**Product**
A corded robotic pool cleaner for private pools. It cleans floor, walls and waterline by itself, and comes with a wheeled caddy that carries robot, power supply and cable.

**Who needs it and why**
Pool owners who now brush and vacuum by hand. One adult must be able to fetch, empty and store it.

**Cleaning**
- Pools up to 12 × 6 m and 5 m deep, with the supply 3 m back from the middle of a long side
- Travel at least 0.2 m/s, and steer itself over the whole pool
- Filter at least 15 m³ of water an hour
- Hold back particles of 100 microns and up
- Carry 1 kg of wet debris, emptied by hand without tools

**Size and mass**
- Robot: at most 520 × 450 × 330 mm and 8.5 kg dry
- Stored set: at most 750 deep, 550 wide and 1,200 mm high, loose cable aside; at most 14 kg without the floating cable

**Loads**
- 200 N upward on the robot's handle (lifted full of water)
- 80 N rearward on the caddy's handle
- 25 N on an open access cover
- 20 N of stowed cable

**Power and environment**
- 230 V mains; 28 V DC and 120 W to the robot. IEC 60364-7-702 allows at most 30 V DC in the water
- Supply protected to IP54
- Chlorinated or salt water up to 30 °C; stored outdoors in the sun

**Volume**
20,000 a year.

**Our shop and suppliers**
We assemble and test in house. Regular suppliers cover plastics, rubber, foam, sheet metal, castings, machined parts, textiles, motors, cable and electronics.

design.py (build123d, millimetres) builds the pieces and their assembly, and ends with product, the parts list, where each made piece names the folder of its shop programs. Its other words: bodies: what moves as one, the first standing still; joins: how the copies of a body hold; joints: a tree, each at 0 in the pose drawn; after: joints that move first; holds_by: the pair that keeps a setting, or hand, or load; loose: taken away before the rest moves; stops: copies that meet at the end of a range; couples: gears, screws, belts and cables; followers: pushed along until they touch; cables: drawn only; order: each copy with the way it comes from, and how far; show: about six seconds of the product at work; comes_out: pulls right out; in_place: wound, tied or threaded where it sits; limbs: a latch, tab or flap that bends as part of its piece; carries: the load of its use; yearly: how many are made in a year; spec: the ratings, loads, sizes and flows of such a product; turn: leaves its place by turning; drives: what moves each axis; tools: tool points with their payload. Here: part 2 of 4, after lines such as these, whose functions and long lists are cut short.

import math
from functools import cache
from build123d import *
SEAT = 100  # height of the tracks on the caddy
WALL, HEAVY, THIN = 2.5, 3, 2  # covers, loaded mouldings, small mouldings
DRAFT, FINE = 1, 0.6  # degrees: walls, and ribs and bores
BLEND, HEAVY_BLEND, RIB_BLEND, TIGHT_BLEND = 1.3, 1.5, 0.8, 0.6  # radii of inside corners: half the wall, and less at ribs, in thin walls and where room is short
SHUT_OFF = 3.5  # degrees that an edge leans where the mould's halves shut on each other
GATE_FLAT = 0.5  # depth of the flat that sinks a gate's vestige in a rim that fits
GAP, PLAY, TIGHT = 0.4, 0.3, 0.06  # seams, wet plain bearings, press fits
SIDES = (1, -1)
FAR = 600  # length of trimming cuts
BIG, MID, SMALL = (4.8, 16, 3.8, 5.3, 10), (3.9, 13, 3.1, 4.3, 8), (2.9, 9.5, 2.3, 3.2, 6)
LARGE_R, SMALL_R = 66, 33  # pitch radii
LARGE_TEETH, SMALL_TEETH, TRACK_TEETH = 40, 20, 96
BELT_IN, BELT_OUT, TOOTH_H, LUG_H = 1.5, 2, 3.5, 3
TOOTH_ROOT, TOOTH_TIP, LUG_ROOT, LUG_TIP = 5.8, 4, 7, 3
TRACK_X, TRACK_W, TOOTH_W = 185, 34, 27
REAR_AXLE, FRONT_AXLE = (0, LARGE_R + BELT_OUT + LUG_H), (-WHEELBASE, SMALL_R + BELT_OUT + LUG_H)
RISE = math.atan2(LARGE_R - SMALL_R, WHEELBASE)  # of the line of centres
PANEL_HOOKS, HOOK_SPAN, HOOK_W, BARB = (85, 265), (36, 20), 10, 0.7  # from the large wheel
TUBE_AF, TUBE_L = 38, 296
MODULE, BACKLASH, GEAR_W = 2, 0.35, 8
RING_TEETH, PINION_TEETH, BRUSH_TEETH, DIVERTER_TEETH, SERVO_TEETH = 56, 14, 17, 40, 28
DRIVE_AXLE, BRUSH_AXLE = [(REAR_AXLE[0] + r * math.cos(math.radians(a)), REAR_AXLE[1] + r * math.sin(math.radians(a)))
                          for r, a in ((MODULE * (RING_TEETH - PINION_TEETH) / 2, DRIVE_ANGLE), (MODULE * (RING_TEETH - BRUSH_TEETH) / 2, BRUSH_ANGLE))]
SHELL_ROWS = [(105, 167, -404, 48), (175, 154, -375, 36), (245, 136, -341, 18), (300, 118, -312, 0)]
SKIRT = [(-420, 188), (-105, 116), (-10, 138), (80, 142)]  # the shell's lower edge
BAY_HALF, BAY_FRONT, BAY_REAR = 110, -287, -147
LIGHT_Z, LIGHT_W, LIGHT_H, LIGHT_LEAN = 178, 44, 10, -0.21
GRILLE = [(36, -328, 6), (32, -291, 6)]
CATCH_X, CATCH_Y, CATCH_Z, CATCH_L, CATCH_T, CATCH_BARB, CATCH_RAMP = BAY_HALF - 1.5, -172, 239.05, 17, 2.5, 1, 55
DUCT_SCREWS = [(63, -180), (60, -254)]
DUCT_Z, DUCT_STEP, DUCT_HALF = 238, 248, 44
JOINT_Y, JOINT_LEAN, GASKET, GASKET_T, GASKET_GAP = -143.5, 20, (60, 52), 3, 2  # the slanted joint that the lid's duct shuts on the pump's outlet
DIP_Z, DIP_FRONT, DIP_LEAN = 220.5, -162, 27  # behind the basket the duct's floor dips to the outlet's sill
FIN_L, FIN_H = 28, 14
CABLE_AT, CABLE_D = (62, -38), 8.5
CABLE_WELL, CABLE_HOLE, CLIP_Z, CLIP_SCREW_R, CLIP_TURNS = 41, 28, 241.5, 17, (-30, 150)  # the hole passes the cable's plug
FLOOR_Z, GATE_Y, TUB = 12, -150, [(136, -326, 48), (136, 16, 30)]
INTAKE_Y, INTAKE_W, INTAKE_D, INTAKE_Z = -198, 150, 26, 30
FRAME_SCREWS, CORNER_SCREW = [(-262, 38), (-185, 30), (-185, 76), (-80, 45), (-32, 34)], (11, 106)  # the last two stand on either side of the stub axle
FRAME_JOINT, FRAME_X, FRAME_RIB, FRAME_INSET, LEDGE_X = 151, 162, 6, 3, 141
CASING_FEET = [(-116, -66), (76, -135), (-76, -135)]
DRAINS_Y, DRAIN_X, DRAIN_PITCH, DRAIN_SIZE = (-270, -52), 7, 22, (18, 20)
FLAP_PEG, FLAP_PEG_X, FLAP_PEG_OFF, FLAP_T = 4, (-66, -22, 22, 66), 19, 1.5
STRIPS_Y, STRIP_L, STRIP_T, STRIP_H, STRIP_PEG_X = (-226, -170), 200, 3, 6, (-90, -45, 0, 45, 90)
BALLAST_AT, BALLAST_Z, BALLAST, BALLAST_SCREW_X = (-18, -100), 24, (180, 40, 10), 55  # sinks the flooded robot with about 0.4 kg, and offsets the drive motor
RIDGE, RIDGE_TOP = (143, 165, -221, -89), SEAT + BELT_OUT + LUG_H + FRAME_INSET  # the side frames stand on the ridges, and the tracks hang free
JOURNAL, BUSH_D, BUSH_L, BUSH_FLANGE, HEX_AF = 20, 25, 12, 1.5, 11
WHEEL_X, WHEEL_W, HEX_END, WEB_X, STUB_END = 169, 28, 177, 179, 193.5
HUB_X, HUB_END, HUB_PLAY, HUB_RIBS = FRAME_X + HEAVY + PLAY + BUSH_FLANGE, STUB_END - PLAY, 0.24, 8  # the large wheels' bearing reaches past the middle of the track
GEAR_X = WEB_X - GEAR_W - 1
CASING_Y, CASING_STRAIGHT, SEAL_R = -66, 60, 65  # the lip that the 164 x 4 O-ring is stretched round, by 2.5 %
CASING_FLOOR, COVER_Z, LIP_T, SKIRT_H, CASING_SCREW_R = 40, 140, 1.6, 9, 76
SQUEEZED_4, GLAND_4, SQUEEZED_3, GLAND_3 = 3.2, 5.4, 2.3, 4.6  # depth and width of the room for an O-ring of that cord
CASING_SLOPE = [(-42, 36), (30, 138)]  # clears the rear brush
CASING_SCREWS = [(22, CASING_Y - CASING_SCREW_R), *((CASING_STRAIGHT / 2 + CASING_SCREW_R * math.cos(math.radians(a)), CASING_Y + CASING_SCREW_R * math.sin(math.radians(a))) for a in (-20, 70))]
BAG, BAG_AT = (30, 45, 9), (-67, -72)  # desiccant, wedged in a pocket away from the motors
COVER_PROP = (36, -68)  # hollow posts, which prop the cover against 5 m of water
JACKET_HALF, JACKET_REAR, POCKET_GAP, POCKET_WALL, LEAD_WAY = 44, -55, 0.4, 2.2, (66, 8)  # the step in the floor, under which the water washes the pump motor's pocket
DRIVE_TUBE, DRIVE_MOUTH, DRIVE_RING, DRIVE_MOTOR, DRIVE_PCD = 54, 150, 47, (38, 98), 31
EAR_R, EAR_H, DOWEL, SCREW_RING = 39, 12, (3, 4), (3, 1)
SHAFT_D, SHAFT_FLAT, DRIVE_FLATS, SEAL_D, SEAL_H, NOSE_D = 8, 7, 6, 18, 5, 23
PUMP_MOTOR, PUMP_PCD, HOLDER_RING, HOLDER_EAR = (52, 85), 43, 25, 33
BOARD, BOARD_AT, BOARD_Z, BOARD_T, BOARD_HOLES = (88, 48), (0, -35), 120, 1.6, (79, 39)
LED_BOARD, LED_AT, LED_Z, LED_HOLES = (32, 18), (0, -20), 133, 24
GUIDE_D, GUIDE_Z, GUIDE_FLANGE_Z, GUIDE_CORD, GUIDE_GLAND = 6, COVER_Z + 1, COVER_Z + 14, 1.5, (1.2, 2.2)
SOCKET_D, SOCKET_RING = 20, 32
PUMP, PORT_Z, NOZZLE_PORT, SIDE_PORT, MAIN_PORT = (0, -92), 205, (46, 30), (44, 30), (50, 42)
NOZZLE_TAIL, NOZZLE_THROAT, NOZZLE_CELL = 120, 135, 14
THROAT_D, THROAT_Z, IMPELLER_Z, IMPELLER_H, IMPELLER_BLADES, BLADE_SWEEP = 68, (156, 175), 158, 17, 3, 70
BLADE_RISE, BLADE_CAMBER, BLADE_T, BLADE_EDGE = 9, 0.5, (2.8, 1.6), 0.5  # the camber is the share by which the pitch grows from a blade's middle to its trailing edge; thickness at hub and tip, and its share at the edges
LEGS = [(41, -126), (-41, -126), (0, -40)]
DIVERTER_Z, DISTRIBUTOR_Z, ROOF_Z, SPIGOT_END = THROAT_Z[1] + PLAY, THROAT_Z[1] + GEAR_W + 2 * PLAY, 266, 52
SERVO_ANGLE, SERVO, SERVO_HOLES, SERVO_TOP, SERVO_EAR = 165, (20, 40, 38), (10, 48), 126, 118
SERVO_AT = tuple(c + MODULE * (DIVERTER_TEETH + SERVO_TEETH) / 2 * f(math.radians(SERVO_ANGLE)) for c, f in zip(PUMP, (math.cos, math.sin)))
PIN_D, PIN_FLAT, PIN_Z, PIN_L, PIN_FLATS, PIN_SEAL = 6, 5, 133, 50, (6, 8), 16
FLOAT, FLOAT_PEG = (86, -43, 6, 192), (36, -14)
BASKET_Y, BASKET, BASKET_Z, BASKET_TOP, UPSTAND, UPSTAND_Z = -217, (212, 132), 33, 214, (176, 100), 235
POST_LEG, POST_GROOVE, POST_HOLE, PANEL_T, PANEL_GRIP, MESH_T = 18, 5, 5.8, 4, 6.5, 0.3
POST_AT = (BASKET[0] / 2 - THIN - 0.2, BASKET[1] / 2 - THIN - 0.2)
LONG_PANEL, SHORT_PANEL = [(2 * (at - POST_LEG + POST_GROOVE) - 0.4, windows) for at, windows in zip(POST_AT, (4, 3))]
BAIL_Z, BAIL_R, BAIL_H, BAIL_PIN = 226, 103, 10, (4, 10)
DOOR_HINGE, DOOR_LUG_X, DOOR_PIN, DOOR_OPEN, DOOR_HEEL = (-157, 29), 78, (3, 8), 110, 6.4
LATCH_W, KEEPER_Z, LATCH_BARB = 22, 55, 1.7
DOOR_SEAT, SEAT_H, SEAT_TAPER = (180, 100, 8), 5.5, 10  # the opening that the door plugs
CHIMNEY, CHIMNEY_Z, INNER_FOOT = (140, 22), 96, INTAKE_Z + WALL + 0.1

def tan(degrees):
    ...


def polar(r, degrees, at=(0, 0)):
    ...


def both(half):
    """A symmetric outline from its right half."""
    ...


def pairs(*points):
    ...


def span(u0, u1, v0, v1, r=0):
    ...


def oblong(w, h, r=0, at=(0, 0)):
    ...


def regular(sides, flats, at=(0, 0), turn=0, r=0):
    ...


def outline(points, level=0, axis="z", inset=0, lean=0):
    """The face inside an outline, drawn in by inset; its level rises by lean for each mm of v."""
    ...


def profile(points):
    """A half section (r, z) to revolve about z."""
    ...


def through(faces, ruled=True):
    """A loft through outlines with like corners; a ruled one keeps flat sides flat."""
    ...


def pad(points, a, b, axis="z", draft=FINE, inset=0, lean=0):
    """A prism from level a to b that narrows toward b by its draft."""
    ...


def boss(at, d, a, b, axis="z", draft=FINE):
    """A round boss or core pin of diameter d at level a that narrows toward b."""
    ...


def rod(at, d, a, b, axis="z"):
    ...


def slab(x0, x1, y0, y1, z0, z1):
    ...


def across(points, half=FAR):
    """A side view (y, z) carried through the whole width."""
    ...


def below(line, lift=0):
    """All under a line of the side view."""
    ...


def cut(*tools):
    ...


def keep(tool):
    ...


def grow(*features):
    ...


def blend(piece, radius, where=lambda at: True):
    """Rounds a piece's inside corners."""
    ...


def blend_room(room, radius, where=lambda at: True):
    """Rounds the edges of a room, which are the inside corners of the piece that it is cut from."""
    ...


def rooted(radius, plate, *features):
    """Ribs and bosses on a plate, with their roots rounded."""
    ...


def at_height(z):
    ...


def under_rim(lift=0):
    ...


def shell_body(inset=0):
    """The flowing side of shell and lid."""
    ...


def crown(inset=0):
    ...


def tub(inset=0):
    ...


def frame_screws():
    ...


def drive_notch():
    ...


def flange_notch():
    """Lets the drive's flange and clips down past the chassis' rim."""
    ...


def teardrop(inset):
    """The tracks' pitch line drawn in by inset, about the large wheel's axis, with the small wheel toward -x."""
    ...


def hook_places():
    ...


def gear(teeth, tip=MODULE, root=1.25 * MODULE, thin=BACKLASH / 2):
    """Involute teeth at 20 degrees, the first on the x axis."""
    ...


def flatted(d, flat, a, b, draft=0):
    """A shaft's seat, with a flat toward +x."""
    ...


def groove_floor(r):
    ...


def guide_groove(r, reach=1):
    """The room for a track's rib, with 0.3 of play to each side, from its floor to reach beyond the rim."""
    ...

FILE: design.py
def sprocket(r, teeth, web):
    """The grooved rim that carries a track, drafted both ways from the track's middle."""
    top, root, middle = r - BELT_IN + 0.05, groove_floor(r), TRACK_X - WHEEL_X
    groove = [(root, -TOOTH_TIP / 2 - 0.5), (top + 1, -TOOTH_ROOT / 2 - 0.8), (top + 1, TOOTH_ROOT / 2 + 0.8), (root, TOOTH_TIP / 2 + 0.5)]
    waist = through([outline(groove, z, inset=-abs(z - middle) * tan(FINE)) for z in (-1, middle, WHEEL_W + 1)])
    with BuildPart() as p:
        revolve(profile([(0, 0), (top - middle * tan(FINE), 0), (top, middle), (top - (WHEEL_W - middle) * tan(FINE), WHEEL_W), (root - 2.3, WHEEL_W), (root - 2.5, web + WALL), (0, web + WALL)]), Axis.Z)
        with PolarLocations(0, teeth):
            cut(waist)
        cut(guide_groove(r))
    return p.part


@cache
def make_large_wheel():
    web = WEB_X - WHEEL_X
    with BuildPart() as p:
        add(sprocket(LARGE_R, LARGE_TEETH, web))
        extrude(gear(RING_TEETH, 1.25 * MODULE - 0.2, 0.7 * MODULE, -BACKLASH / 2), amount=web, dir=(0, 0, 1), mode=Mode.SUBTRACT)
        cut(boss((0, 0), MODULE * RING_TEETH + 5.4, -1, web - GEAR_W, draft=5))
        grow(*(boss((0, 0), BUSH_D + 5, web + 1, end - WHEEL_X) for end in (HUB_X, HUB_END)))
        with PolarLocations(0, HUB_RIBS):
            grow(pad(span(BUSH_D / 2, groove_floor(LARGE_R) - 1, -0.9, 0.9), web + 1, HUB_END - WHEEL_X - 3))
        blend(p, RIB_BLEND, lambda at: math.hypot(at.X, at.Y) < (groove_floor(LARGE_R) - 2 if at.Z > web + 1 else BUSH_D))
        cut(boss((0, 0), BUSH_D, HUB_X - WHEEL_X, WHEEL_W))
    return p.part


@cache
def make_small_wheel():
    web, r = HEX_END - WHEEL_X, SMALL_R - BELT_IN - TOOTH_H - 2.4
    with BuildPart() as p:
        add(sprocket(SMALL_R, SMALL_TEETH, web))
        cut(boss((0, 0), 2 * r, -0.1, web))
        grow(boss((0, 0), HEX_AF + 6.5, web, FRAME_X + HEAVY + 1.2 - WHEEL_X))
        blend(p, BLEND, lambda at: math.hypot(at.X, at.Y) < r + 0.5)
        cut(pad(regular(6, HEX_AF), web, -5, draft=-FINE), rod((0, 0), BIG[3], 0, WHEEL_W))
    return p.part


def bush(length, bore):
    """A flanged bush, whose bore has the draft of its journal."""
    r, end = bore / 2, BUSH_FLANGE + length
    with BuildPart() as p:
        revolve(profile([(r + 0.4, 0), (15, 0), (15, BUSH_FLANGE), (BUSH_D / 2 + 0.02, BUSH_FLANGE), (BUSH_D / 2 + 0.02 - (length - 0.6) * tan(FINE), end - 0.6), (BUSH_D / 2 - 0.38 - length * tan(FINE), end),
                         (r - (end - 0.5) * tan(FINE), end), (r, 0.5)]), Axis.Z)
    return p.part


@cache
def make_bush():
    return bush(BUSH_L, JOURNAL + PLAY)


@cache
def make_wheel_bush():
    return bush(HUB_END - HUB_X, JOURNAL + HUB_PLAY - 0.04)


@cache
def make_hub_cap():
    with BuildPart() as p:
        revolve(profile([(BIG[3] / 2, 0), (14, 0), (14, 1.5), (13, WALL), (BIG[3] / 2, WALL)]), Axis.Z)
    return p.part


@cache
def make_adapter():
    """Plugs the end of a brush tube, which lies at z = 0: flange, journal and hexagon. Four holes flood the tube."""
    shoulder, end, bore = FRAME_X + HEAVY + 1 - TUBE_L / 2, HEX_END - TUBE_L / 2, TUBE_AF - 2 * WALL
    with BuildPart() as p:
        add(pad(regular(8, bore + TIGHT), 0, -20))
        extrude(outline(regular(8, TUBE_AF - 1.6)), amount=HEAVY, dir=(0, 0, 1))  # small enough that the gate's vestige clears the brush
        grow(boss((0, 0), JOURNAL, HEAVY, shoulder), pad(regular(6, HEX_AF), end, shoulder, draft=-FINE))
        cut(pad(regular(8, bore - 4.6), -20, 0), boss((0, 0), JOURNAL - 5.5, -1, shoulder - WALL), rod((0, 0), BIG[2], 0, end), *(rod(polar(12.2, 45 * k), 3, -1, HEAVY + 1) for k in (1, 3, 5, 7)))
    return p.part


def brush_tube_section():
    return regular(8, TUBE_AF), regular(8, TUBE_AF - 2 * WALL)


@cache
def make_brush_tube():
    with BuildPart() as p:
        for section, mode in zip(brush_tube_section(), (Mode.ADD, Mode.SUBTRACT)):
            extrude(outline(section), amount=TUBE_L / 2, both=True, mode=mode)
    return p.part


def cored_gear(teeth, hub, length):
    """A gear with a web in the middle, and a hub that reaches length below it."""
    rim_d, middle = MODULE * (teeth - 2.5) - 4.4, GEAR_W / 2
    with BuildPart() as p:
        extrude(gear(teeth), amount=GEAR_W, dir=(0, 0, 1))
        cut(*(boss((0, 0), rim_d, face, middle + way * WALL / 2) for face, way in ((0, -1), (GEAR_W, 1))))
        grow(*(boss((0, 0), hub, middle, end) for end in (-length, GEAR_W)))
    return p.part


@cache
def make_pinion():
    with BuildPart() as p:
        add(cored_gear(PINION_TEETH, SHAFT_D + 5.5, 4))
        cut(rod((0, 0), SHAFT_D - TIGHT, -5, GEAR_W + 1) & pad(oblong(DRIVE_FLATS - TIGHT, 2 * SHAFT_D), -5, GEAR_W + 1, draft=0))
    return p.part


@cache
def make_brush_gear():
    with BuildPart() as p:
        add(cored_gear(BRUSH_TEETH, HEX_AF + 6.5, GEAR_X - FRAME_X - HEAVY - 1))
        cut(pad(regular(6, HEX_AF - TIGHT), -6, GEAR_W + 1, inset=-(HEX_END - GEAR_X + 6) * tan(FINE)))
    return p.part


def hook_slots():
    return [[polar(math.hypot(u, v), math.degrees(math.atan2(v, u) + RISE), REAR_AXLE) for u, v, _ in span(x - HOOK_W / 2 - 0.3, x + HOOK_W / 2 + 0.3, y + side * 0.85, y - side * 2)] for x, y, side in hook_places()]


def on_frame(face, x):
    return face.moved(Plane((x, *REAR_AXLE), (0, *polar(1, math.degrees(RISE))), (1, 0, 0)).location)


def web(a, b, thick, start, end, axis, lean=0):
    """A straight rib from one point to another, seen along an axis, that thins from level start to level end."""
    turn = math.degrees(math.atan2(b[1] - a[1], b[0] - a[0]))
    return pad([polar(thick / 2, turn + way, at) for at, way in ((a, -90), (b, -90), (b, 90), (a, 90))], start, end, axis, lean=lean)


def side_frame(driven):
    """Carries the wheels and brush ends of one side. A ledge along its top and a skid along its foot make a channel of it, and ribs tie the stub axle to the screws"""
    face, sleeve, rim_x, foot = FRAME_X + HEAVY, FRAME_X + HEAVY - BUSH_L, FRAME_X - 3.5, RIDGE_TOP - SEAT
    top = lambda y: REAR_AXLE[1] + (LARGE_R - 4) / math.cos(2 * RISE) + y * math.tan(2 * RISE)
    *_, middle, near = FRAME_SCREWS
    ribs = [*((REAR_AXLE, at) for at in (middle, near, CORNER_SCREW, BRUSH_AXLE, (-12, foot + 2))), (CORNER_SCREW, (-16, top(-16) - 1)), (CORNER_SCREW, BRUSH_AXLE), (near, middle), (near, (-32, foot + 1)),
            (middle, (-112, top(-112) - 1)), (middle, (-112, foot + 1))]
    with BuildPart() as p:
        loft([on_frame(teardrop(FRAME_INSET), rim_x), on_frame(teardrop(FRAME_INSET + 0.2), face)], ruled=True)
        loft([on_frame(teardrop(FRAME_INSET + 2.2), rim_x), on_frame(teardrop(FRAME_INSET + 2.4), FRAME_X)], ruled=True, mode=Mode.SUBTRACT)
        grow(boss(REAR_AXLE, JOURNAL, face - 1, STUB_END, "x"))
        blend(p, 1)  # at the stub's root this clears the chamfer of the wheel's bush
        plate, within = slab(FRAME_X, FRAME_X + 1, -FAR, FAR, -FAR, FAR), Solid.extrude(on_frame(teardrop(FRAME_INSET + 0.4), face), (-FAR, 0, 0))
        ledge = pad([(y, top(y) - depth) for y, depth in ((-294, -0.4), (-12, -0.4), (-12, 2), (-294, 2))], FRAME_X + 1, LEDGE_X, "x")
        bosses = [*(boss(at, BUSH_D + 5.6, FRAME_X + 1, sleeve, "x") for at in (FRONT_AXLE, BRUSH_AXLE)), *(boss(at, 16.4, FRAME_X + 1, FRAME_JOINT, "x") for at in frame_screws()),
                  boss(REAR_AXLE, JOURNAL, face - 1, FRAME_X - FRAME_RIB, "x")]
        grow(rooted(BLEND, plate, ledge) & within, rooted(RIB_BLEND, plate, *bosses, *(web(a, b, 2.4, FRAME_X + 1, FRAME_X - FRAME_RIB, "x") for a, b in ribs)) & within,
             pad(span(-290, -25, foot, foot + 2.2), rim_x, LEDGE_X, "x"))
        cut(*(boss(at, BUSH_D, sleeve, face + 1, "x") for at in (FRONT_AXLE, BRUSH_AXLE)),
            *(boss(at, 11.4, face + 1, FRAME_JOINT + HEAVY, "x") for at in frame_screws()),
            *(rod(at, BIG[3], FRAME_JOINT - 1, face, "x") for at in frame_screws()),
            boss(REAR_AXLE, JOURNAL - 5, FRAME_X - FRAME_RIB, STUB_END - HEAVY, "x").cut(boss(REAR_AXLE, 8.6, STUB_END, STUB_END - 15, "x")),
            boss(REAR_AXLE, BIG[2] + 0.15, STUB_END, STUB_END - 16, "x"), *(pad(slot, FRAME_X - 1, face + 1, "x", 0) for slot in hook_slots()))
        if driven:
            cut(rod(DRIVE_AXLE, NOSE_D + 0.2, FRAME_X - 1, face + 1, "x"))
    return p.part


@cache
def make_side_frame_right():
    return side_frame(True)


@cache
def make_side_frame_left():
    with BuildPart() as p:
        add(mirror(side_frame(False), Plane.YZ, mode=Mode.PRIVATE))
    return p.part


# Sealed motor unit

def oval(r):
    return oblong(CASING_STRAIGHT + 2 * r, 2 * r, r, (0, CASING_Y))


def under_slope(lift=0):
    return below([(-FAR, CASING_SLOPE[0][1]), *CASING_SLOPE], lift)


def along_drive(points):
    """A half section (r, x) turned about the drive's axis."""
    return Solid.revolve(profile(points), 360, Axis.Z).moved(Plane((0, *DRIVE_AXLE), (0, 1, 0), (1, 0, 0)).location)


def jacket(grown=0):
    """The wet room under the step in the casing's floor. It is open to the front, where the water comes from the filter."""
    with BuildPart() as p:
        add(pad(span(-JACKET_HALF, JACKET_HALF, -FAR / 3, JACKET_REAR, 10), CASING_FLOOR - 1, DRIVE_AXLE[1] + grown, inset=-grown))
        cut(motor_pocket(POCKET_WALL if not grown else 0))
    return p.part


def motor_pocket(wall=0):
    """Hugs the lower half of the pump motor's can, with a way for a lead on each side."""
    floor, top = CASING_FLOOR + HEAVY - wall * HEAVY / POCKET_WALL, DRIVE_AXLE[1] + 2 * HEAVY
    return boss(PUMP, PUMP_MOTOR[0] + 2 * (POCKET_GAP + wall), floor, top, draft=-FINE) + pad(oblong(*LEAD_WAY, 3, PUMP), floor, top, draft=-FINE, inset=-wall)


@cache
def casing_room(inset=0):
    with BuildPart() as p:
        add(pad(oval(SEAL_R - LIP_T - inset), COVER_Z + 1, CASING_FLOOR + HEAVY + inset))
        cut(under_slope(1.75 * (HEAVY + inset)).cut(slab(-FAR, FAR, -FAR, CASING_SLOPE[0][0] - 2, -FAR, FAR)))
    return p.part


def drive_bore():
    r = DRIVE_RING / 2
    return along_drive([(0, 50), (DRIVE_MOTOR[0] / 2 + 1, 50), (DRIVE_MOTOR[0] / 2 + 2, 134), (r + 0.2, 134), (r + 0.3, DRIVE_MOUTH - GLAND_4), (r + SQUEEZED_4, DRIVE_MOUTH - GLAND_4), (r + SQUEEZED_4 + 0.06, DRIVE_MOUTH - 0.6),
                        (r + SQUEEZED_4 + 0.6, DRIVE_MOUTH), (r + SQUEEZED_4 + 0.6, DRIVE_MOUTH + 1), (0, DRIVE_MOUTH + 1)])


def clip_ear():
    """An ear with a bead for a motor clip: (r, distance from the joint)."""
    return [(DRIVE_TUBE / 2 + 1, 0), (EAR_R, 0), (EAR_R, 2.6), (EAR_R - 2, 2.6), (EAR_R - 4, 3.3), (EAR_R - 5.5, 3.3), (EAR_R - 5.5, 2.6), (DRIVE_TUBE / 2 + 1, 2.6)]


def casing_core(at):
    """The nearest point of the line that the casing's oval runs round."""
    return max(-CASING_STRAIGHT / 2, min(at[0], CASING_STRAIGHT / 2)), CASING_Y


def outward(at):
    x, y = casing_core(at)
    return Location((x, y, 0), math.degrees(math.atan2(at[1] - y, at[0] - x)))


@cache
def make_casing():
    """The O-ring is stretched round the lip and lies on the shoulder, where it stays while the cover goes on."""
    y, z = DRIVE_AXLE
    shoulder, floor, step = COVER_Z - GLAND_4, CASING_FLOOR + HEAVY, z + HEAVY
    with BuildPart() as dry:
        add(casing_room())
        cut(jacket(HEAVY))
        blend_room(dry, HEAVY_BLEND, lambda at: at.Z < COVER_Z)
    with BuildPart() as wet:
        add(jacket())
        blend_room(wet, BLEND, at_height(z))
    tube = along_drive([(0, 55), (DRIVE_MOTOR[0] / 2 + 4, 55), (DRIVE_MOTOR[0] / 2 + 4.8, 131), (DRIVE_TUBE / 2, 131), (DRIVE_TUBE / 2, DRIVE_MOUTH - GLAND_4 - HEAVY), (DRIVE_TUBE / 2 + 3, DRIVE_MOUTH - GLAND_4 - HEAVY),
                        (DRIVE_TUBE / 2 + 3, DRIVE_MOUTH), (0, DRIVE_MOUTH)])
    with BuildPart() as lower:
        grow(pad(oval(SEAL_R + 1.1), z, CASING_FLOOR).cut(under_slope()), tube & slab(-FAR, FAR, -FAR, FAR, 0, z))
        blend(lower, HEAVY_BLEND, lambda at: at.X < 130)
    with BuildPart() as p:
        grow(pad(oval(SEAL_R + 2.3), z, shoulder), tube & slab(-FAR, FAR, -FAR, FAR, z, FAR))
        blend(p, HEAVY_BLEND, lambda at: at.X < 130)
        grow(*(pad(span(SEAL_R, CASING_SCREW_R - 2, -1.3, 1.3), z, COVER_Z - SKIRT_H - 1).moved(outward(at)) for at in pairs(*CASING_SCREWS)))
        blend(p, RIB_BLEND, lambda at: at.X < 130)
        grow(pad(oval(SEAL_R), shoulder, COVER_Z, draft=0), *(boss(at, MID[4] + 0.6, z, COVER_Z) for at in pairs(*CASING_SCREWS)))
        cut(under_slope() & slab(-100, 100, -FAR, FAR, 0, FAR))
        grow(lower.part)
        for at in CASING_FEET:
            reach = math.dist(at, casing_core(at))
            grow(pad(span(SEAL_R - 2, reach + 8, -9, 9, 6), z, step, draft=0).moved(outward(at)),
                 *(through([outline(span(SEAL_R, reach + 2, off - 1.1, off + 1.1), step), outline(span(SEAL_R, SEAL_R + 2.4, off - 0.9, off + 0.9), z + 20)]).moved(outward(at)) for off in (-7, 7)))
        grow(*(pad([(DRIVE_MOUTH - off, y + side * r) for r, off in clip_ear()], z - EAR_H / 2, z + EAR_H / 2, draft=0) for side in SIDES))
        cut(dry.part, wet.part, drive_bore())
        grow(*(boss(at, 15, step - 1, COVER_Z) for at in pairs(COVER_PROP)),
             pad(oblong(*BAG[:2], 3, BAG_AT), floor - 1, floor + 10, inset=-1.6).cut(pad(oblong(*BAG[:2], 3, BAG_AT), floor + 10, floor - 1, inset=0.3)))
        blend(p, RIB_BLEND, lambda at: at_height(floor)(at) or at_height(step)(at) and abs(at.X) < JACKET_HALF)
        cut(Solid.make_cone(PUMP_MOTOR[0] / 2 + POCKET_GAP, PUMP_MOTOR[0] / 2 + 2, 2.5, Plane((*PUMP, step - 2.4))),  # lead-in for the can
            *(boss(at, 10.2, z - 1, COVER_Z - HEAVY) for at in pairs(COVER_PROP)))
        cut(*(boss(at, MID[2] + 0.2, COVER_Z + 1, COVER_Z - 15) for at in pairs(*CASING_SCREWS)), *(boss(at, 4.6, z - 1, COVER_Z - 17) for at in pairs(*CASING_SCREWS)),
            *(rod(at, BIG[3], z - 1, step + 1) for at in CASING_FEET))
    return p.part


def servo_holes():
    return [(SERVO_AT[0] + a * SERVO_HOLES[0] / 2, SERVO_AT[1] + SERVO[1] / 4 + b * SERVO_HOLES[1] / 2) for a in SIDES for b in SIDES]


def board_holes():
    return [(BOARD_AT[0] + a * BOARD_HOLES[0] / 2, BOARD_AT[1] + b * BOARD_HOLES[1] / 2) for a in SIDES for b in SIDES]


def led_holes():
    return pairs((LED_HOLES / 2, LED_AT[1]))


def holder_ears():
    return pairs((HOLDER_EAR, PUMP[1]))


def about(at, points):
    """A half section (r, z) turned about an upright axis."""
    return Solid.revolve(profile(points), 360, Axis.Z).moved(Pos(*at))


@cache
def make_casing_cover():
    """Its skirt and its collar squeeze their O-rings sideways, so neither seal hangs on a screw or on the plate's staying flat. An inner rib backs the casing's lip."""
    z, top, bore = COVER_Z, COVER_Z + HEAVY, SEAL_R + SQUEEZED_4
    collar, gland = HOLDER_RING / 2 + 0.25 + SQUEEZED_3, GUIDE_D / 2 + GUIDE_GLAND[0]
    hanging = [*((at, SERVO_EAR) for at in servo_holes()), *((at, BOARD_Z) for at in board_holes()), *((at, LED_Z + BOARD_T) for at in led_holes())]
    ovals = lambda *rows: through([outline(oval(r), level) for r, level in rows])
    with BuildPart() as p:
        add(pad(oval(bore + HEAVY), top, z - SKIRT_H))
        cut(ovals((bore, z), (bore + 0.07, z - SKIRT_H + 2.5), (bore + 1, z - SKIRT_H)))
        grow(ovals((SEAL_R - LIP_T - 0.1, z), (SEAL_R - LIP_T - 0.15, z - 4), (SEAL_R - LIP_T - 0.8, z - 6)).cut(pad(oval(SEAL_R - LIP_T - 2.6), z, z - 6, draft=-FINE)),
             *(pad([(bore + 1, -8), (CASING_SCREW_R + 5.5, -4.5, 4), (CASING_SCREW_R + 5.5, 4.5, 4), (bore + 1, 8)], z, top, draft=0).moved(outward(at)) for at in pairs(*CASING_SCREWS)),
             about(PUMP, [(collar, z), (collar + 0.04, z - GLAND_3 + 0.8), (collar + 0.6, z - GLAND_3), (collar + WALL, z - GLAND_3), (collar + WALL + 0.1, z)]),
             *(boss(at, MID[4], level, end) for at in holder_ears() for level, end in ((z, z - GLAND_3), (top, top + 5.5))),
             *(boss(at, SMALL[4] + 0.4, z, foot) for at, foot in hanging), *(boss(at, SMALL[4] + 0.4, top, GUIDE_FLANGE_Z) for at in led_holes()),
             *(boss(at, MID[4] + 0.3, top, THROAT_Z[0]) for at in LEGS),
             boss(SERVO_AT, PIN_SEAL + 5.4, top, top + SEAL_H + 1), boss(LED_AT, 2 * gland + 4.4, top, GUIDE_FLANGE_Z),
             *(rod(CABLE_AT, SOCKET_RING + off + 4, top, top + SQUEEZED_3).cut(rod(CABLE_AT, SOCKET_RING + off, top, top + 3)) for off in (8, -4)))
        seat = GUIDE_FLANGE_Z - GUIDE_GLAND[1]
        cut(*(rod(at, MID[3], z - 1, top + 1) for at in pairs(*CASING_SCREWS)), rod(PUMP, HOLDER_RING + 0.7, z - 1, top + 1),
            *(rod(at, MID[2], z - GLAND_3, top + 3.5) for at in holder_ears()),
            *(boss(at, SMALL[2] + 0.15, foot, max(z + 0.5, foot + 9)) for at, foot in hanging), *(rod(at, SMALL[2], GUIDE_FLANGE_Z, GUIDE_FLANGE_Z - 8.2) for at in led_holes()),
            *(rod(at, MID[2], THROAT_Z[0] + 1, top - 0.5) for at in LEGS),
            rod(SERVO_AT, PIN_SEAL, top, top + 10), rod(SERVO_AT, PIN_D + PLAY, z - 1, top), rod(CABLE_AT, SOCKET_D + 0.4, z - 1, top + 1),
            about(LED_AT, [(0, z - 1), (GUIDE_D / 2 + 0.25, z - 1), (GUIDE_D / 2 + 0.1, seat), (gland, seat), (gland, GUIDE_FLANGE_Z - 0.3), (gland + 0.3, GUIDE_FLANGE_Z), (0, GUIDE_FLANGE_Z)]))
    return p.part


def seal_seat(z):
    """The bore for a motor's pilot at z = 0, a lip, and the seat of an 8 x 18 x 5 shaft seal at z."""
    r = SEAL_D / 2
    return [(r + 0.1, 0), (r + 0.05, 3), (6, 3), (6, z), (r, z), (r, z + SEAL_H), (r + 0.5, z + SEAL_H + 1)]


@cache
def make_drive_flange():
    """The gearmotor's face lies at z = 0; the spigot takes the 47 x 4 O-ring. Two dowels take the motor's torque, and cheeks beside the casing's ears pass it on and keep the clips on.
    The screws carry only the motor's weight, and are set to 0.2 Nm; a small O-ring round each seals on the gearhead's face, whose holes are blind."""
    r, rim_r, nose, ear = DRIVE_RING / 2, DRIVE_TUBE / 2 + 3, FRAME_X + HEAVY - 0.5 - DRIVE_MOUTH, (EAR_H + PLAY) / 2
    cheek = [(rim_r - 3, 0), (rim_r, 0), (rim_r, -HEAVY), (EAR_R, -HEAVY), (EAR_R, HEAVY), (rim_r - 3, HEAVY)]
    with BuildPart() as p:
        revolve(profile([*seal_seat(6), (SEAL_D / 2 + 0.6, nose), (NOSE_D / 2 - 0.5, nose), (NOSE_D / 2 - 0.1, nose - 0.6), (NOSE_D / 2, HEAVY), (rim_r, HEAVY), (rim_r, 0), (r, 0), (r - 0.15, -14), (r - 0.8, -15),
                         (r - 2.9, -15), (r - 3.1, 0)]), Axis.Z)
        blend(p, RIB_BLEND, lambda at: math.hypot(at.X, at.Y) > SEAL_D / 2 + 1)
        for side in SIDES:
            grow(pad([(side * u, v) for u, v in clip_ear()], -ear, ear, "y", 0), *(pad([(side * u, v) for u, v in cheek], way * ear, way * (ear + WALL), "y", 0) for way in SIDES))
            grow(about((side * DRIVE_PCD / 2, 0), [(0, 0), (DOWEL[0] / 2, 0), (DOWEL[0] / 2, 0.5 - DOWEL[1]), (DOWEL[0] / 2 - 0.4, -DOWEL[1]), (0, -DOWEL[1])]))
            cut(rod((0, side * DRIVE_PCD / 2), 3.2, -1, HEAVY + 1), rod((0, side * DRIVE_PCD / 2), SCREW_RING[0] + 2.6 * SCREW_RING[1], -1, 0.8 * SCREW_RING[1]),
                rod((0, side * DRIVE_PCD / 2), 7.8, HEAVY, HEAVY + 2))  # keeps the sealing washer's seat flat
    return p.part


@cache
def make_motor_clip():
    """Snaps over the ears of casing and flange; x runs away from the motor."""
    half = [(EAR_R + 0.2, 3.35), (EAR_R - 5.6, 3.35), (EAR_R - 5.6, 2.6), (EAR_R - 6.8, 2.6), (EAR_R - 8.6, 3.8), (EAR_R - 8.6, 4.6), (EAR_R + 2, 5, 1.5)]
    with BuildPart() as p:
        extrude(outline([*half, *((u, -v, *r) for u, v, *r in reversed(half))]), amount=EAR_H / 2, both=True)
    return p.part


@cache
def make_pump_holder():
    """The motor's face lies at z = 0; the 25 x 3 O-ring is stretched round the spigot. A rim round the can stiffens the flange."""
    r, seat, can = HOLDER_RING / 2 + 0.25, 6.5, PUMP_MOTOR[0] / 2 + 0.2
    with BuildPart() as p:
        with BuildSketch():
            Circle(can + 2.4)
            with Locations(*pairs((HOLDER_EAR, 0))):
                Circle(5.5)
            make_hull()
        extrude(amount=HEAVY)
        revolve(profile([(0, HEAVY), (r, HEAVY), (r - 0.05, seat + SEAL_H), (r - 0.7, seat + SEAL_H + 1), (0, seat + SEAL_H + 1)]), Axis.Z)
        revolve(profile([(can, 0), (can + 0.1, -6.5), (can + 0.6, -7), (can + 2.1, -7), (can + 2.2, 0)]), Axis.Z)
        blend(p, TIGHT_BLEND, lambda at: at_height(0)(at) and math.hypot(at.X, at.Y) < can + 1)  # clears the can's edge
        blend(p, RIB_BLEND)
        revolve(profile([(0, 0), *seal_seat(seat), (0, seat + SEAL_H + 1)]), Axis.Z, mode=Mode.SUBTRACT)
        cut(*(rod((side * HOLDER_EAR, 0), MID[3], -1, HEAVY + 1) for side in SIDES))
        with Locations(*((0, side * PUMP_PCD / 2, HEAVY) for side in SIDES)):
            CounterSinkHole(1.6, 3.4, counter_sink_angle=90)
    return p.part


def blade_rise(turn):
    share = turn / BLADE_SWEEP
    return 1.5 + BLADE_RISE * share * (1 - BLADE_CAMBER * (1 - share))


def blade_section(turn, outer):
    """A cambered left-handed blade with thin edges, which lifts the water as it turns anticlockwise, with its part of the hub, which is drafted both ways from it."""
    z, share = blade_rise(turn), 1 - (1 - BLADE_EDGE) * (2 * turn / BLADE_SWEEP - 1) ** 2
    root, tip = (share * thick / 2 for thick in BLADE_T)
    low, high, top = z - root, z + root, IMPELLER_H + 2
    return profile([(5, -2), (7 - (low + 2) * tan(DRAFT), -2), (7, low), (outer, z - tip), (outer, z + tip), (7, high), (7 - (top - high) * tan(DRAFT), top), (5, top)]).moved(Rot(0, 0, -turn))


@cache
def make_impeller():
    blade = through([blade_section(BLADE_SWEEP * k / 8, THROAT_D / 2 - 0.6 - cutback) for k, cutback in enumerate((2, 0.6, 0.1, 0, 0, 0, 0, 0.2, 1))], ruled=False)
    with BuildPart() as p:
        add(boss((0, 0), 13.3, -1, IMPELLER_H + 1))
        with PolarLocations(0, IMPELLER_BLADES):
            grow(blade)
        keep(rod((0, 0), 2 * THROAT_D, 0, IMPELLER_H))
        cut(flatted(SHAFT_D, SHAFT_FLAT, IMPELLER_H - HEAVY, -1, -FINE), rod((0, 0), 3.2, 0, IMPELLER_H + 1))
    return p.part

def arm(at, width, z, thick=WALL):
    """A flat arm from the pump's throat out to a point."""
    reach, turn = math.dist(at, PUMP), math.degrees(math.atan2(at[1] - PUMP[1], at[0] - PUMP[0]))
    corners = [(THROAT_D / 2 + 2.6, -width / 2), (reach + width / 2, -width / 2, width / 2 - 0.1), (reach + width / 2, width / 2, width / 2 - 0.1), (THROAT_D / 2 + 2.6, width / 2)]
    return pad(corners, z, z + thick, draft=0).moved(Location((*PUMP, 0), turn))


@cache
def make_impeller_nozzle():
    r, (low, high) = THROAT_D / 2, THROAT_Z
    with BuildPart() as p:
        add(Solid.revolve(profile([(r + 0.25, low, 4), (r + 9, low), (r + 9, low + WALL), (r + 3, low + WALL, 1.5), (r + 2.7, high), (r, high)]), 360, Axis.Z).moved(Pos(*PUMP)))
        grow(*(arm(at, 14, low).cut(rod(PUMP, THROAT_D + 12, 0, FAR)) for at in (*LEGS, SERVO_AT)))
        cut(*(rod(at, MID[3], low - 1, low + 4) for at in LEGS), rod(SERVO_AT, PIN_D + PLAY, low - 1, low + 4))
    return p.part


def diverter_r(z):
    return THROAT_D / 2 + WALL - (z - DISTRIBUTOR_Z) * tan(FINE)


def diverter_slot(height, grown=0):
    return pad([(0, 0), polar(2 * THROAT_D, -136), polar(2 * THROAT_D, -44)], GEAR_W + 5 - grown, height + 1, draft=-FINE, inset=-grown)


@cache
def make_diverter():
    """A sleeve with one slot, toward -y, on a ring gear."""
    height = ROOF_Z - PLAY - DIVERTER_Z
    with BuildPart() as p:
        extrude(gear(DIVERTER_TEETH), amount=GEAR_W, dir=(0, 0, 1))
        grow(boss((0, 0), 2 * diverter_r(DIVERTER_Z + GEAR_W), GEAR_W, height))
        cut(boss((0, 0), THROAT_D + 0.6, -1, height + 1), diverter_slot(height))
    return p.part


def joint_plane(ahead=0):
    """The face of the main outlet, at the port's middle. It leans back, so that the lid lifts off it; its z axis points into the duct."""
    z, way = ROOF_Z - MAIN_PORT[1] / 2 - 0.4, Vector(0, *polar(1, 180 - JOINT_LEAN))
    return Plane(Vector(0, JOINT_Y + (z - DUCT_Z) * tan(JOINT_LEAN), z) + way * ahead, (1, 0, 0), way)


def behind_joint(ahead=0):
    return slab(-FAR, FAR, -FAR, FAR, -FAR, 0).moved(joint_plane(ahead).location)


def ports():
    """Section, axis and end of the distributor's three spigots."""
    main = oblong(*MAIN_PORT, 5, (0, joint_plane().origin.Z))
    return [(main, "y", PUMP[1], JOINT_Y - 7), *((oblong(*SIDE_PORT, 5, (PUMP[1], PORT_Z)), "x", 0, side * SPIGOT_END) for side in SIDES)]


def distributor_body(inset=0):
    return boss(PUMP, 2 * (diverter_r(DISTRIBUTOR_Z) + PLAY + WALL - inset), DISTRIBUTOR_Z, ROOF_Z + WALL - inset)


@cache
def make_distributor():
    top = DISTRIBUTOR_Z + WALL
    with BuildPart() as p:
        add(distributor_body())
        grow(*(pad(section, end, start, axis, -FINE, -1.7) for section, axis, start, end in ports()),
             slab(SERVO_AT[0] - 4, -THROAT_D / 2, SERVO_AT[1] - 4, SERVO_AT[1] + 4, DISTRIBUTOR_Z, top),  # keeps the servo gear and its pin down
             *(arm(at, 13, DISTRIBUTOR_Z) for at in LEGS), *(boss(at, 12.8, top - 1, THROAT_Z[0] + WALL) for at in LEGS))
        cut(distributor_body(WALL), *(pad(section, end, (start + end) / 2 - (end - start) / 10, axis) for section, axis, start, end in ports()),
            *(boss(at, 9, top + 1, THROAT_Z[0] + 2 * WALL) for at in LEGS), *(rod(at, MID[3], THROAT_Z[0], top) for at in LEGS))
        cut(slab(-FAR, FAR, -FAR, FAR, DIP_Z, FAR).cut(behind_joint()))
    return p.part


def duct_body(inset=0):
    socket, mouth = oblong(SIDE_PORT[0] + 3.4, SIDE_PORT[1] + 3.4, 6.7), oblong(*NOZZLE_PORT, 5)
    rows = [(socket, SPIGOT_END - 10, -0.11), (socket, SPIGOT_END + 1, 0.01), (mouth, NOZZLE_TAIL - GAP, 1.7)]
    return through([outline(section, z, inset=inset + off) for section, z, off in rows])


@cache
def make_bypass_duct():
    """From the distributor's spigot to the tail of a side nozzle, which keeps it on; along z from the pump's axis."""
    with BuildPart() as p:
        add(duct_body(-THIN))
        cut(duct_body(TIGHT / 2))
    return p.part


@cache
def make_servo_gear():
    with BuildPart() as p:
        add(cored_gear(SERVO_TEETH, PIN_D + 5.5, DIVERTER_Z - THROAT_Z[0] - WALL - PLAY))
        seat = PIN_Z + PIN_L - PIN_FLATS[1] - DIVERTER_Z
        cut(flatted(PIN_D - TIGHT, PIN_FLAT - TIGHT, seat - 1, GEAR_W + 1), boss((0, 0), PIN_D + 0.5, -20, seat))
    return p.part


@cache
def make_diverter_pin():
    r = PIN_D / 2
    with BuildPart() as p:
        revolve(profile([(0, 0), (r - 0.5, 0), (r, 0.5), (r, PIN_L - 0.5), (r - 0.5, PIN_L), (0, PIN_L)]), Axis.Z)
        cut(slab(PIN_FLAT - r, PIN_D, -PIN_D, PIN_D, -1, PIN_FLATS[0]), slab(PIN_FLAT - r, PIN_D, -PIN_D, PIN_D, PIN_L - PIN_FLATS[1], PIN_L + 1))
    return p.part


def spline():
    """A servo's standard output: 25 teeth, 5.9 across."""
    return [polar((5.9 if k % 2 else 5.3) / 2, k * 360 / 50) for k in range(50)]


@cache
def make_coupling():
    height = PIN_Z + PIN_FLATS[0] - SERVO_TOP - 1
    with BuildPart() as p:
        add(boss((0, 0), 11, 0, height))
        cut(pad(spline(), -1, 4, draft=0, inset=TIGHT / 2), flatted(PIN_D - TIGHT, PIN_FLAT - TIGHT, height - PIN_FLATS[0], height + 1))
    return p.part


@cache
def make_light_guide():
    """Its mitred top glows behind the window. Its flange, at z = 0, is screwed to the cover and shuts the O-ring in."""
    r, foot, height = GUIDE_D / 2, GUIDE_Z - GUIDE_FLANGE_Z, LIGHT_Z - GUIDE_FLANGE_Z
    with BuildPart() as p:
        revolve(profile([(0, foot), (r - 0.7, foot), (r - 0.12, foot + 1.5), (r, -GUIDE_GLAND[1] - 0.5), (r, 0), (r - 0.1, THIN), (r - 0.4, height + r), (0, height + r)]), Axis.Z)
        split(bisect_by=Plane((0, 0, height), z_dir=(0, -1, 1)), keep=Keep.BOTTOM)
        extrude(outline(oblong(LED_HOLES + 9, 12, 4)), amount=THIN, dir=(0, 0, 1))
        cut(*(rod(at, SMALL[3], -1, THIN + 1) for at in pairs((LED_HOLES / 2, 0))))
    return p.part


def circuit_board(size, holes):
    with BuildPart() as p:
        with BuildSketch():
            RectangleRounded(*size, 2)
            with Locations(*holes):
                Circle(1.6, mode=Mode.SUBTRACT)
        extrude(amount=BOARD_T)
    return p.part


@cache
def make_main_board():
    return circuit_board(BOARD, [(x - BOARD_AT[0], y - BOARD_AT[1]) for x, y in board_holes()])


@cache
def make_led_board():
    return circuit_board(LED_BOARD, pairs((LED_HOLES / 2, 0)))


# Small pieces of the body

@cache
def make_sealing_piece():
    """Shuts the notches in the chassis' wall and rim, and snaps over the drive tube"""
    y, z = DRIVE_AXLE
    x = TUB[0][0] + (z - FLOOR_Z) * tan(DRAFT)
    with BuildPart() as shelf:
        grow(flange_notch(), pad(drive_notch(), x - 2, 180, "x", 0))
        keep(shell_body(WALL + PLAY))
        cut(below(SKIRT, 1))
    with BuildPart() as p:
        add(pad(drive_notch(), x - 2 * WALL, x - 1, "x", 0))
        grow(pad(oblong(DRIVE_TUBE + 21, 70, 0, (y, z + 28)), x - 2 * WALL, x - WALL - 0.2, "x", 0) & tub(WALL), shelf.part)
        keep(below(SKIRT, 1 + WALL))
        cut(rod(DRIVE_AXLE, DRIVE_TUBE, 100, 160, "x"))
    return p.part


def stud(d):
    """A soft barb that is pulled through the chassis' floor."""
    return Solid.revolve(profile([(0, 0), (d / 2, 0), (d / 2, WALL), (d / 2 + BARB, WALL), (d / 2 + BARB, WALL + 0.5), (0.3 * d, WALL + 4), (0, WALL + 4)]), 360, Axis.Z)


def flap_outline():
    return span(-DRAIN_X * DRAIN_PITCH / 2 - 3, DRAIN_X * DRAIN_PITCH / 2 + 3, -DRAIN_SIZE[1] / 2 - 4, FLAP_PEG_OFF + 6, 3)


@cache
def make_drain_flap():
    """Hangs on four studs. Suction holds it on its grid; out of the pool the water's weight folds it down"""
    with BuildPart() as p:
        extrude(outline(flap_outline()), amount=FLAP_T, dir=(0, 0, 1))
        with Locations(*((x, FLAP_PEG_OFF, FLAP_T) for x in FLAP_PEG_X)):
            grow(stud(FLAP_PEG))
    return p.part


@cache
def make_suction_strip():
    """A lip in a slot beside the intake, held by five studs"""
    with BuildPart() as p:
        extrude(outline(both([(0.6, -STRIP_H), (STRIP_T / 2, -4), (STRIP_T / 2, 0)]), 0, "x"), amount=STRIP_L / 2, both=True)
        with Locations(*((x, 0) for x in STRIP_PEG_X)):
            grow(stud(STRIP_T - 0.2))
    return p.part


@cache
def make_ballast():
    with BuildPart() as p:
        Box(*BALLAST, align=(Align.CENTER, Align.CENTER, Align.MIN))
        with Locations(*pairs((BALLAST_SCREW_X, 0))):
            Hole(MID[3] / 2)
    return p.part


@cache
def make_float():
    """Its holes are 0.7 under the pegs' size; one corner is cut away for the cable."""
    half, front, rear, foot = FLOAT
    x, y = (c + way * (CLIP_SCREW_R + 1) for c, way in zip(CABLE_AT, (-1.1, 1)))
    with BuildPart() as p:
        add(pad([(-half, front, 12), (x, front, 6), (x, y, 12), (half, y, 6), (half, rear, 12), (-half, rear, 12)], 240, foot, draft=1.5))
        keep(under_rim(-WALL))
        cut(*(boss(at, 7.8, 241, foot + 16) for at in pairs(FLOAT_PEG)))
    return p.part


@cache
def make_light_window():
    level = SHELL_ROWS[1][3] + 0.1 - LIGHT_LEAN * SHELL_ROWS[1][0]
    slot = oblong(LIGHT_W, LIGHT_H, 3, (0, LIGHT_Z))
    with BuildPart() as p:
        add(pad(slot, level, level + 1.2, "y", 0, -2, LIGHT_LEAN))
        grow(pad(slot, level - WALL, level, "y", 0, 0, LIGHT_LEAN))
        cut(pad(slot, level - HEAVY, level - 0.4, "y", 0, 1.6, LIGHT_LEAN))
    return p.part


@cache
def make_cable_clip():
    """One half of the cord grip. The well draws both halves together, so that their ridge bites into the jacket, and a screw holds each to the deck"""
    r, rim_r = CABLE_D / 2, CABLE_WELL / 2 - 0.2
    with BuildPart() as p:
        revolve(profile([(r + 0.1, -4), (r + 2, -4), (r + 2.2, 0), (rim_r - 1, 0), (rim_r, 1.5), (rim_r, HEAVY), (r + 2.4, HEAVY), (r + 2.2, 8), (r + 1, 8), (r, 5.5), (r - 0.7, 1), (r, 1)]), Axis.Z)
        keep(slab(0, FAR, -FAR, rim_r - GATE_FLAT, -FAR, FAR))
        cut(rod((CLIP_SCREW_R, 0), SMALL[3], -1, HEAVY + 1))
    return p.part


def duct_floor(lift=0):
    return [(-FAR, DUCT_STEP + lift), (BAY_FRONT + 2 + lift / 2, DUCT_STEP + lift), (BAY_FRONT + 16 + lift / 2, DUCT_Z + lift), (FAR, DUCT_Z + lift)]


def duct_mouth():
    return JOINT_Y - GASKET_GAP / math.cos(math.radians(JOINT_LEAN))


def duct_window():
    return oblong(*MAIN_PORT, 5, (0, joint_plane().origin.Z))


def duct_dip(top, inset=0):
    """The dip in the floor at the duct's mouth, whose front is a ramp for the jet."""
    plan = lambda z: span(-GASKET[0] / 2, GASKET[0] / 2, DIP_FRONT + (DUCT_Z - z) * tan(DIP_LEAN), PUMP[1])
    return through([outline(plan(z), z, inset=inset - (z - DIP_Z) * tan(DRAFT)) for z in (DIP_Z + inset, top)])


def gasket_outlines():
    return oblong(*GASKET, 5), oblong(MAIN_PORT[0], MAIN_PORT[1] + 2, 5)


@cache
def make_duct_gasket():
    """Closed-cell foam, stuck to the end of the lid's duct; the shut lid squeezes it by a third"""
    with BuildPart() as p:
        for corners, mode in zip(gasket_outlines(), (Mode.ADD, Mode.SUBTRACT)):
            extrude(outline(corners), amount=GASKET_T, dir=(0, 0, 1), mode=mode)
    return p.part


@cache
def make_lid_duct():
    """Shuts the top of the basket, and leads the jet from the window in its end wall, under the lid's ridge, to the grille."""
    mouth, rear, half = duct_mouth(), BAY_REAR - 4, GASKET[0] / 2
    duct = both([(DUCT_HALF - 4, GRILLE[0][1] - 2, 6), (DUCT_HALF, -280, 60), (DUCT_HALF, -200, 60), (half + 1, JOINT_Y + 19)])
    with BuildPart() as room:
        add(pad(duct, DUCT_Z - 6, 291, draft=-FINE, inset=WALL + 0.2))
        cut(behind_joint(GASKET_GAP + THIN), below(duct_floor(THIN)))
        blend_room(room, THIN / 2, lambda at: at.Z < 290)
    with BuildPart() as dip:
        add(duct_dip(DUCT_STEP, THIN))
        cut(behind_joint(GASKET_GAP + THIN))
        blend_room(dip, THIN / 2, lambda at: at.Z < DUCT_Z)
    with BuildPart() as walls:
        outside = pad(duct, DUCT_Z - 5, 290, inset=-0.3)
        grow(outside, rooted(THIN / 2, slab(-FAR, FAR, -FAR, FAR, 0, DUCT_Z + THIN), outside) & slab(-DUCT_HALF - 2, DUCT_HALF + 2, BAY_FRONT + 18, rear, DUCT_Z + 1, DUCT_Z + 5))
        cut(room.part, below(duct_floor(1)))
        grow(rooted(THIN / 2, slab(-half - 2, half + 2, DIP_FRONT - 2, 0, DUCT_Z, DUCT_Z + 1), duct_dip(DUCT_Z + 1)))  # the gasket's face runs on under the floor
        cut(behind_joint(GASKET_GAP))
        keep(crown(WALL + 0.1))
    with BuildPart() as p:
        add(pad(duct, DUCT_Z - 5, 290, draft=0, inset=-0.4))
        cut(slab(-FAR, FAR, mouth, FAR, 0, FAR), below(duct_floor()))
        keep(below(duct_floor(THIN)))
        grow(pad(span(-BAY_HALF + 1.5, BAY_HALF - 1.5, BAY_FRONT + 1.5, rear, 13), DUCT_Z, DUCT_Z + THIN, draft=0).cut(slab(-DUCT_HALF - 2, DUCT_HALF + 2, -FAR, BAY_FRONT + 16, 0, FAR)), walls.part)
        cut(dip.part, pad(duct_window(), DIP_FRONT, JOINT_Y + 20, "y", 0) & duct_dip(ROOF_Z, THIN))
        for side in SIDES:  # catches, which click under the edge of the bay
            tip, back = BAY_HALF + CATCH_BARB, CATCH_X - CATCH_T
            cut(pad([(side * x, CATCH_Y + y) for x, y in ((back - 2, -CATCH_L), (back, -CATCH_L), (back, 3), (tip, 3), (tip, 5), (back - 2, 5))], 230, 245, draft=0))
            low, high = CATCH_Z - (tip - CATCH_X) / tan(40), CATCH_Z + (tip - CATCH_X) / tan(CATCH_RAMP)
            grow(slab(side * back, side * CATCH_X, CATCH_Y - CATCH_L - 8, CATCH_Y + 3, low, high),
                 pad([(side * CATCH_X, low), (side * tip, CATCH_Z), (side * CATCH_X, high)], CATCH_Y - 3, CATCH_Y + 3, "y", 0))
        collar = oblong(*UPSTAND, 10, (0, BASKET_Y))  # a rib laps the basket's rim, and two fins over the inlet spread the water
        grow(pad(collar, DUCT_Z, UPSTAND_Z - 1, inset=-2.8).cut(pad(collar, DUCT_Z, UPSTAND_Z - 1, draft=-8, inset=-0.8)),
             *(pad(oblong(*size, 0, (0, BASKET_Y)), DUCT_Z, DUCT_Z - FIN_H) & pad(oblong(2 * FIN_L, 2 * FIN_L, 0, (0, BASKET_Y)), DUCT_Z, DUCT_Z - FIN_H, draft=60) for size in ((1.6, 2 * FIN_L), (2 * FIN_L, 1.6))))
        blend(p, THIN / 4, lambda at: at_height(DUCT_Z)(at) and abs(at.X) < UPSTAND[0] / 2 + 4 and abs(at.Y - BASKET_Y) < UPSTAND[1] / 2 + 4)
        cut(*(rod(at, MID[3], 230, 245) for at in pairs(*DUCT_SCREWS)))
    return p.part


# Filter basket, about its own middle

def post_section():
    lip, floor = 1.8, POST_GROOVE - POST_LEG
    leg = [(-3, 0), (-POST_LEG, 0), (-POST_LEG, -lip), (floor, -lip), (floor, -lip - PANEL_T - 0.3), (-POST_LEG, -lip - PANEL_T - 0.3), (-POST_LEG, -2 * lip - PANEL_T - 0.3), (floor + 2, -2 * lip - PANEL_T - 0.3)]
    return [*leg, *((v, u) for u, v in reversed(leg))]


def post_holes():
    return [(a * (POST_AT[0] - POST_HOLE), b * (POST_AT[1] - POST_HOLE)) for a in SIDES for b in SIDES]


@cache
def make_basket_post():
    with BuildPart() as p:
        extrude(outline(post_section()), amount=BASKET_TOP - BASKET_Z - WALL, dir=(0, 0, 1))
        cut(rod((-POST_HOLE, -POST_HOLE), MID[2], 0, BASKET_TOP))
    return p.part


@cache
def make_basket_bottom():
    plan, (y, z) = oblong(*BASKET, 5), (DOOR_HINGE[0] - BASKET_Y, DOOR_HINGE[1])
    with BuildPart() as p:
        add(pad(plan, BASKET_Z, BASKET_Z + 10))
        cut(pad(plan, BASKET_Z + WALL, BASKET_Z + 11, draft=-FINE, inset=THIN))
        grow(pad(oblong(*DOOR_SEAT), BASKET_Z + 1, BASKET_Z + SEAT_H, draft=SEAT_TAPER / 2, inset=-THIN))
        cut(pad(oblong(*DOOR_SEAT), BASKET_Z, BASKET_Z + SEAT_H, draft=SEAT_TAPER))
        grow(*(pad([(y - 4.5, BASKET_Z), (y - 3.6, z - 3.6, 3.4), (y + 3.6, z - 3.6, 3.4), (y + 4.5, BASKET_Z)], side * DOOR_LUG_X, side * (DOOR_LUG_X + 4), "x", 0) for side in SIDES))
        grow(pad(span(-LATCH_W / 2 - 4, LATCH_W / 2 + 4, -BASKET[1] / 2 + 0.1, -BASKET[1] / 2 + 2.7), BASKET_Z + 1, KEEPER_Z))  # keeper for the door's latch
        cut(*(rod(at, MID[3], BASKET_Z - 1, BASKET_Z + 4) for at in post_holes()), rod((y, z), DOOR_PIN[0], -FAR, FAR, "x"))
    return p.part


def panel_reach(turn):
    """From the basket's middle to the middle of the panel that faces that way."""
    return POST_AT[turn % 180 != 0] - 1.95 - PANEL_T / 2


@cache
def make_basket_top():
    plan, top = oblong(*BASKET, 5), BASKET_TOP + WALL
    with BuildPart() as p:
        add(pad(plan, BASKET_TOP - 6, top))
        cut(pad(plan, BASKET_TOP, BASKET_TOP - 7, draft=-FINE, inset=THIN))
        grow(pad(oblong(*UPSTAND, 10), top, UPSTAND_Z), *(boss((0, BAIL_Z), 8.4, side * (UPSTAND[1] / 2 - 1), side * (UPSTAND[1] / 2 + 4), "y") for side in SIDES),
             *(pad(oblong(6, 2, 0, (side * (BAIL_R - 10), 0)), top, BAIL_Z - BAIL_H / 2) for side in SIDES))
        cut(pad(oblong(*UPSTAND, 10), BASKET_TOP - 1, UPSTAND_Z + 1, inset=THIN), rod((0, BAIL_Z), BAIL_PIN[0], -FAR, FAR, "y"), *(rod(at, MID[3], BASKET_TOP - 1, top + 1) for at in post_holes()))
        for turn, (width, _) in zip((0, 90, 180, 270), 2 * (SHORT_PANEL, LONG_PANEL)):
            cut(pad(oblong(PANEL_T + MESH_T + PLAY, width + 2 * PLAY, 0, (panel_reach(turn) - MESH_T / 2, 0)), BASKET_TOP - 1, top + 1, draft=0).moved(Rot(0, 0, turn)))
    return p.part


@cache
def make_basket_handle():
    """A bail about its pivot, with a honeycomb of ribs in its grip."""
    half, h = UPSTAND[1] / 2 + 4 + PLAY + HEAVY, BAIL_H / 2
    with BuildPart() as p:
        for way in SIDES:
            grow(pad([(-h, -half), (BAIL_R, -half, 14), (BAIL_R, half, 14), (-h, half)], 0, way * h).cut(
                pad([(-20, HEAVY - half), (BAIL_R - 12, HEAVY - half, 4), (BAIL_R - 12, half - HEAVY, 4), (-20, half - HEAVY)], 0, way * h, draft=-FINE),
                *(pad(regular(6, 8, (BAIL_R - 6, k * 11), 0), way * 1, way * (h + 1), draft=-FINE) for k in (-4, -3, -2, -1, 1, 2, 3, 4)), *(boss(at, d, way * 1, way * (h + 1), draft=-FINE) for at, d in (((BAIL_R - 6, 0), 7), ((BAIL_R - 9, 52.5), 4.5), ((BAIL_R - 9, -52.5), 4.5)))))
        keep(pad(span(-h, FAR, -h - 0.01, h + 0.01, h - 0.1), -FAR, FAR, "y", 0))
        cut(rod((0, 0), BAIL_PIN[0] + PLAY, -FAR, FAR, "y"))
    return p.part


def latch_section():
    front, catch = -BASKET[1] / 2 - PLAY, KEEPER_Z + 0.05
    tip = front + PLAY + LATCH_BARB
    return [(front - PLAY, INTAKE_Z), (front, catch), (tip, catch), (tip, catch + 0.6), (front, catch + 4), (front - 0.2, catch + 9), (front - 1.5, catch + 9), (front - 2.4, INTAKE_Z)]


def latch_taper():
    """The latch widens toward its root, so that the core under its barb can lean."""
    return pad(both([(LATCH_W / 2 + (KEEPER_Z - z) * tan(SHUT_OFF), z) for z in (INTAKE_Z - 1, KEEPER_Z + 10)]), -FAR, FAR, "y", 0)


def latch_window():
    front = -BASKET[1] / 2
    return slab(-LATCH_W / 2 - 1.8, LATCH_W / 2 + 1.8, front - 2 * PLAY, front + LATCH_BARB + 1.8, INTAKE_Z - 1, INTAKE_Z + WALL + 0.1)


@cache
def make_basket_door():
    """A land shuts on the frame, and a thin lip wedges into its tapered opening: the play of hinge and latch opens that joint by 0.03, under half the mesh."""
    y, z = DOOR_HINGE[0] - BASKET_Y, DOOR_HINGE[1]
    inlet, top, front = oblong(*CHIMNEY, 4, (0, INTAKE_Y - BASKET_Y)), INTAKE_Z + WALL, -BASKET[1] / 2
    x, collar = POST_AT[0] - 11, oblong(INTAKE_W, INTAKE_D, 4, (0, INTAKE_Y - BASKET_Y))
    heel = polar(DOOR_HEEL, math.degrees(math.asin((BASKET_Z - z) / DOOR_HEEL)) - DOOR_OPEN, (y, z))  # stops the open door on the frame
    knuckle = [(y - 6, INTAKE_Z), (y - 2, z - 5, 2), heel, (y + 3.5, z - 1), (y + 3.5, top, 3.4), (y - 6, top)]
    with BuildPart() as p:
        add(pad(both([(x, front, 2), (x, front + 13), (x + 9, front + 13, 2), (x + 9, y - 7, 2), (DOOR_LUG_X - PLAY, y - 7), (DOOR_LUG_X - PLAY, y - 3.5)]), INTAKE_Z, top, draft=0))
        grow(pad(inlet, top, CHIMNEY_Z, inset=-THIN - 0.4), pad(oblong(LATCH_W + 10, 6, 0, (0, front + 0.3)), INTAKE_Z, top, draft=0), across(latch_section()) & latch_taper(),
             *(pad(knuckle, side * at, side * (at - 4), "x", 0) for side in SIDES for at in (DOOR_LUG_X - PLAY, DOOR_LUG_X - 14)),
             pad(collar, INTAKE_Z, INTAKE_Z - 4, inset=-WALL - 2.4).cut(pad(collar, INTAKE_Z, INTAKE_Z - 4, draft=-8, inset=-WALL - 0.2)))  # skirt round the chassis' intake
        seat, lip = oblong(*DOOR_SEAT), BASKET_Z + SEAT_H - 0.5
        touch = (lip - BASKET_Z) * tan(SEAT_TAPER)
        grow(pad(seat, top, BASKET_Z, draft=0, inset=-WALL).cut(pad(seat, top, BASKET_Z, draft=0, inset=1)),
             pad(seat, lip, top, draft=2 - SEAT_TAPER, inset=touch).cut(pad(seat, lip, top, inset=touch + 0.9)))
        cut(pad(inlet, INTAKE_Z - 1, CHIMNEY_Z + 1, inset=-0.4), *(rod((y, z), DOOR_PIN[0] + PLAY, side * (DOOR_LUG_X - 6), side * FAR, "x") for side in SIDES), latch_window())
    return p.part


def chimney_wall(low, high, grown=0, draft=FINE):
    """The outside of the door's chimney between two heights, about its own middle."""
    return pad(oblong(*CHIMNEY, 4), low, high, draft=draft, inset=(low - INTAKE_Z - WALL) * tan(FINE) - THIN - 0.4 - grown)


def valve_root():
    """The y of the chimney's rear lip, from its middle."""
    return CHIMNEY[1] / 2 + THIN + 0.4 - (CHIMNEY_Z - INTAKE_Z - WALL) * tan(FINE)
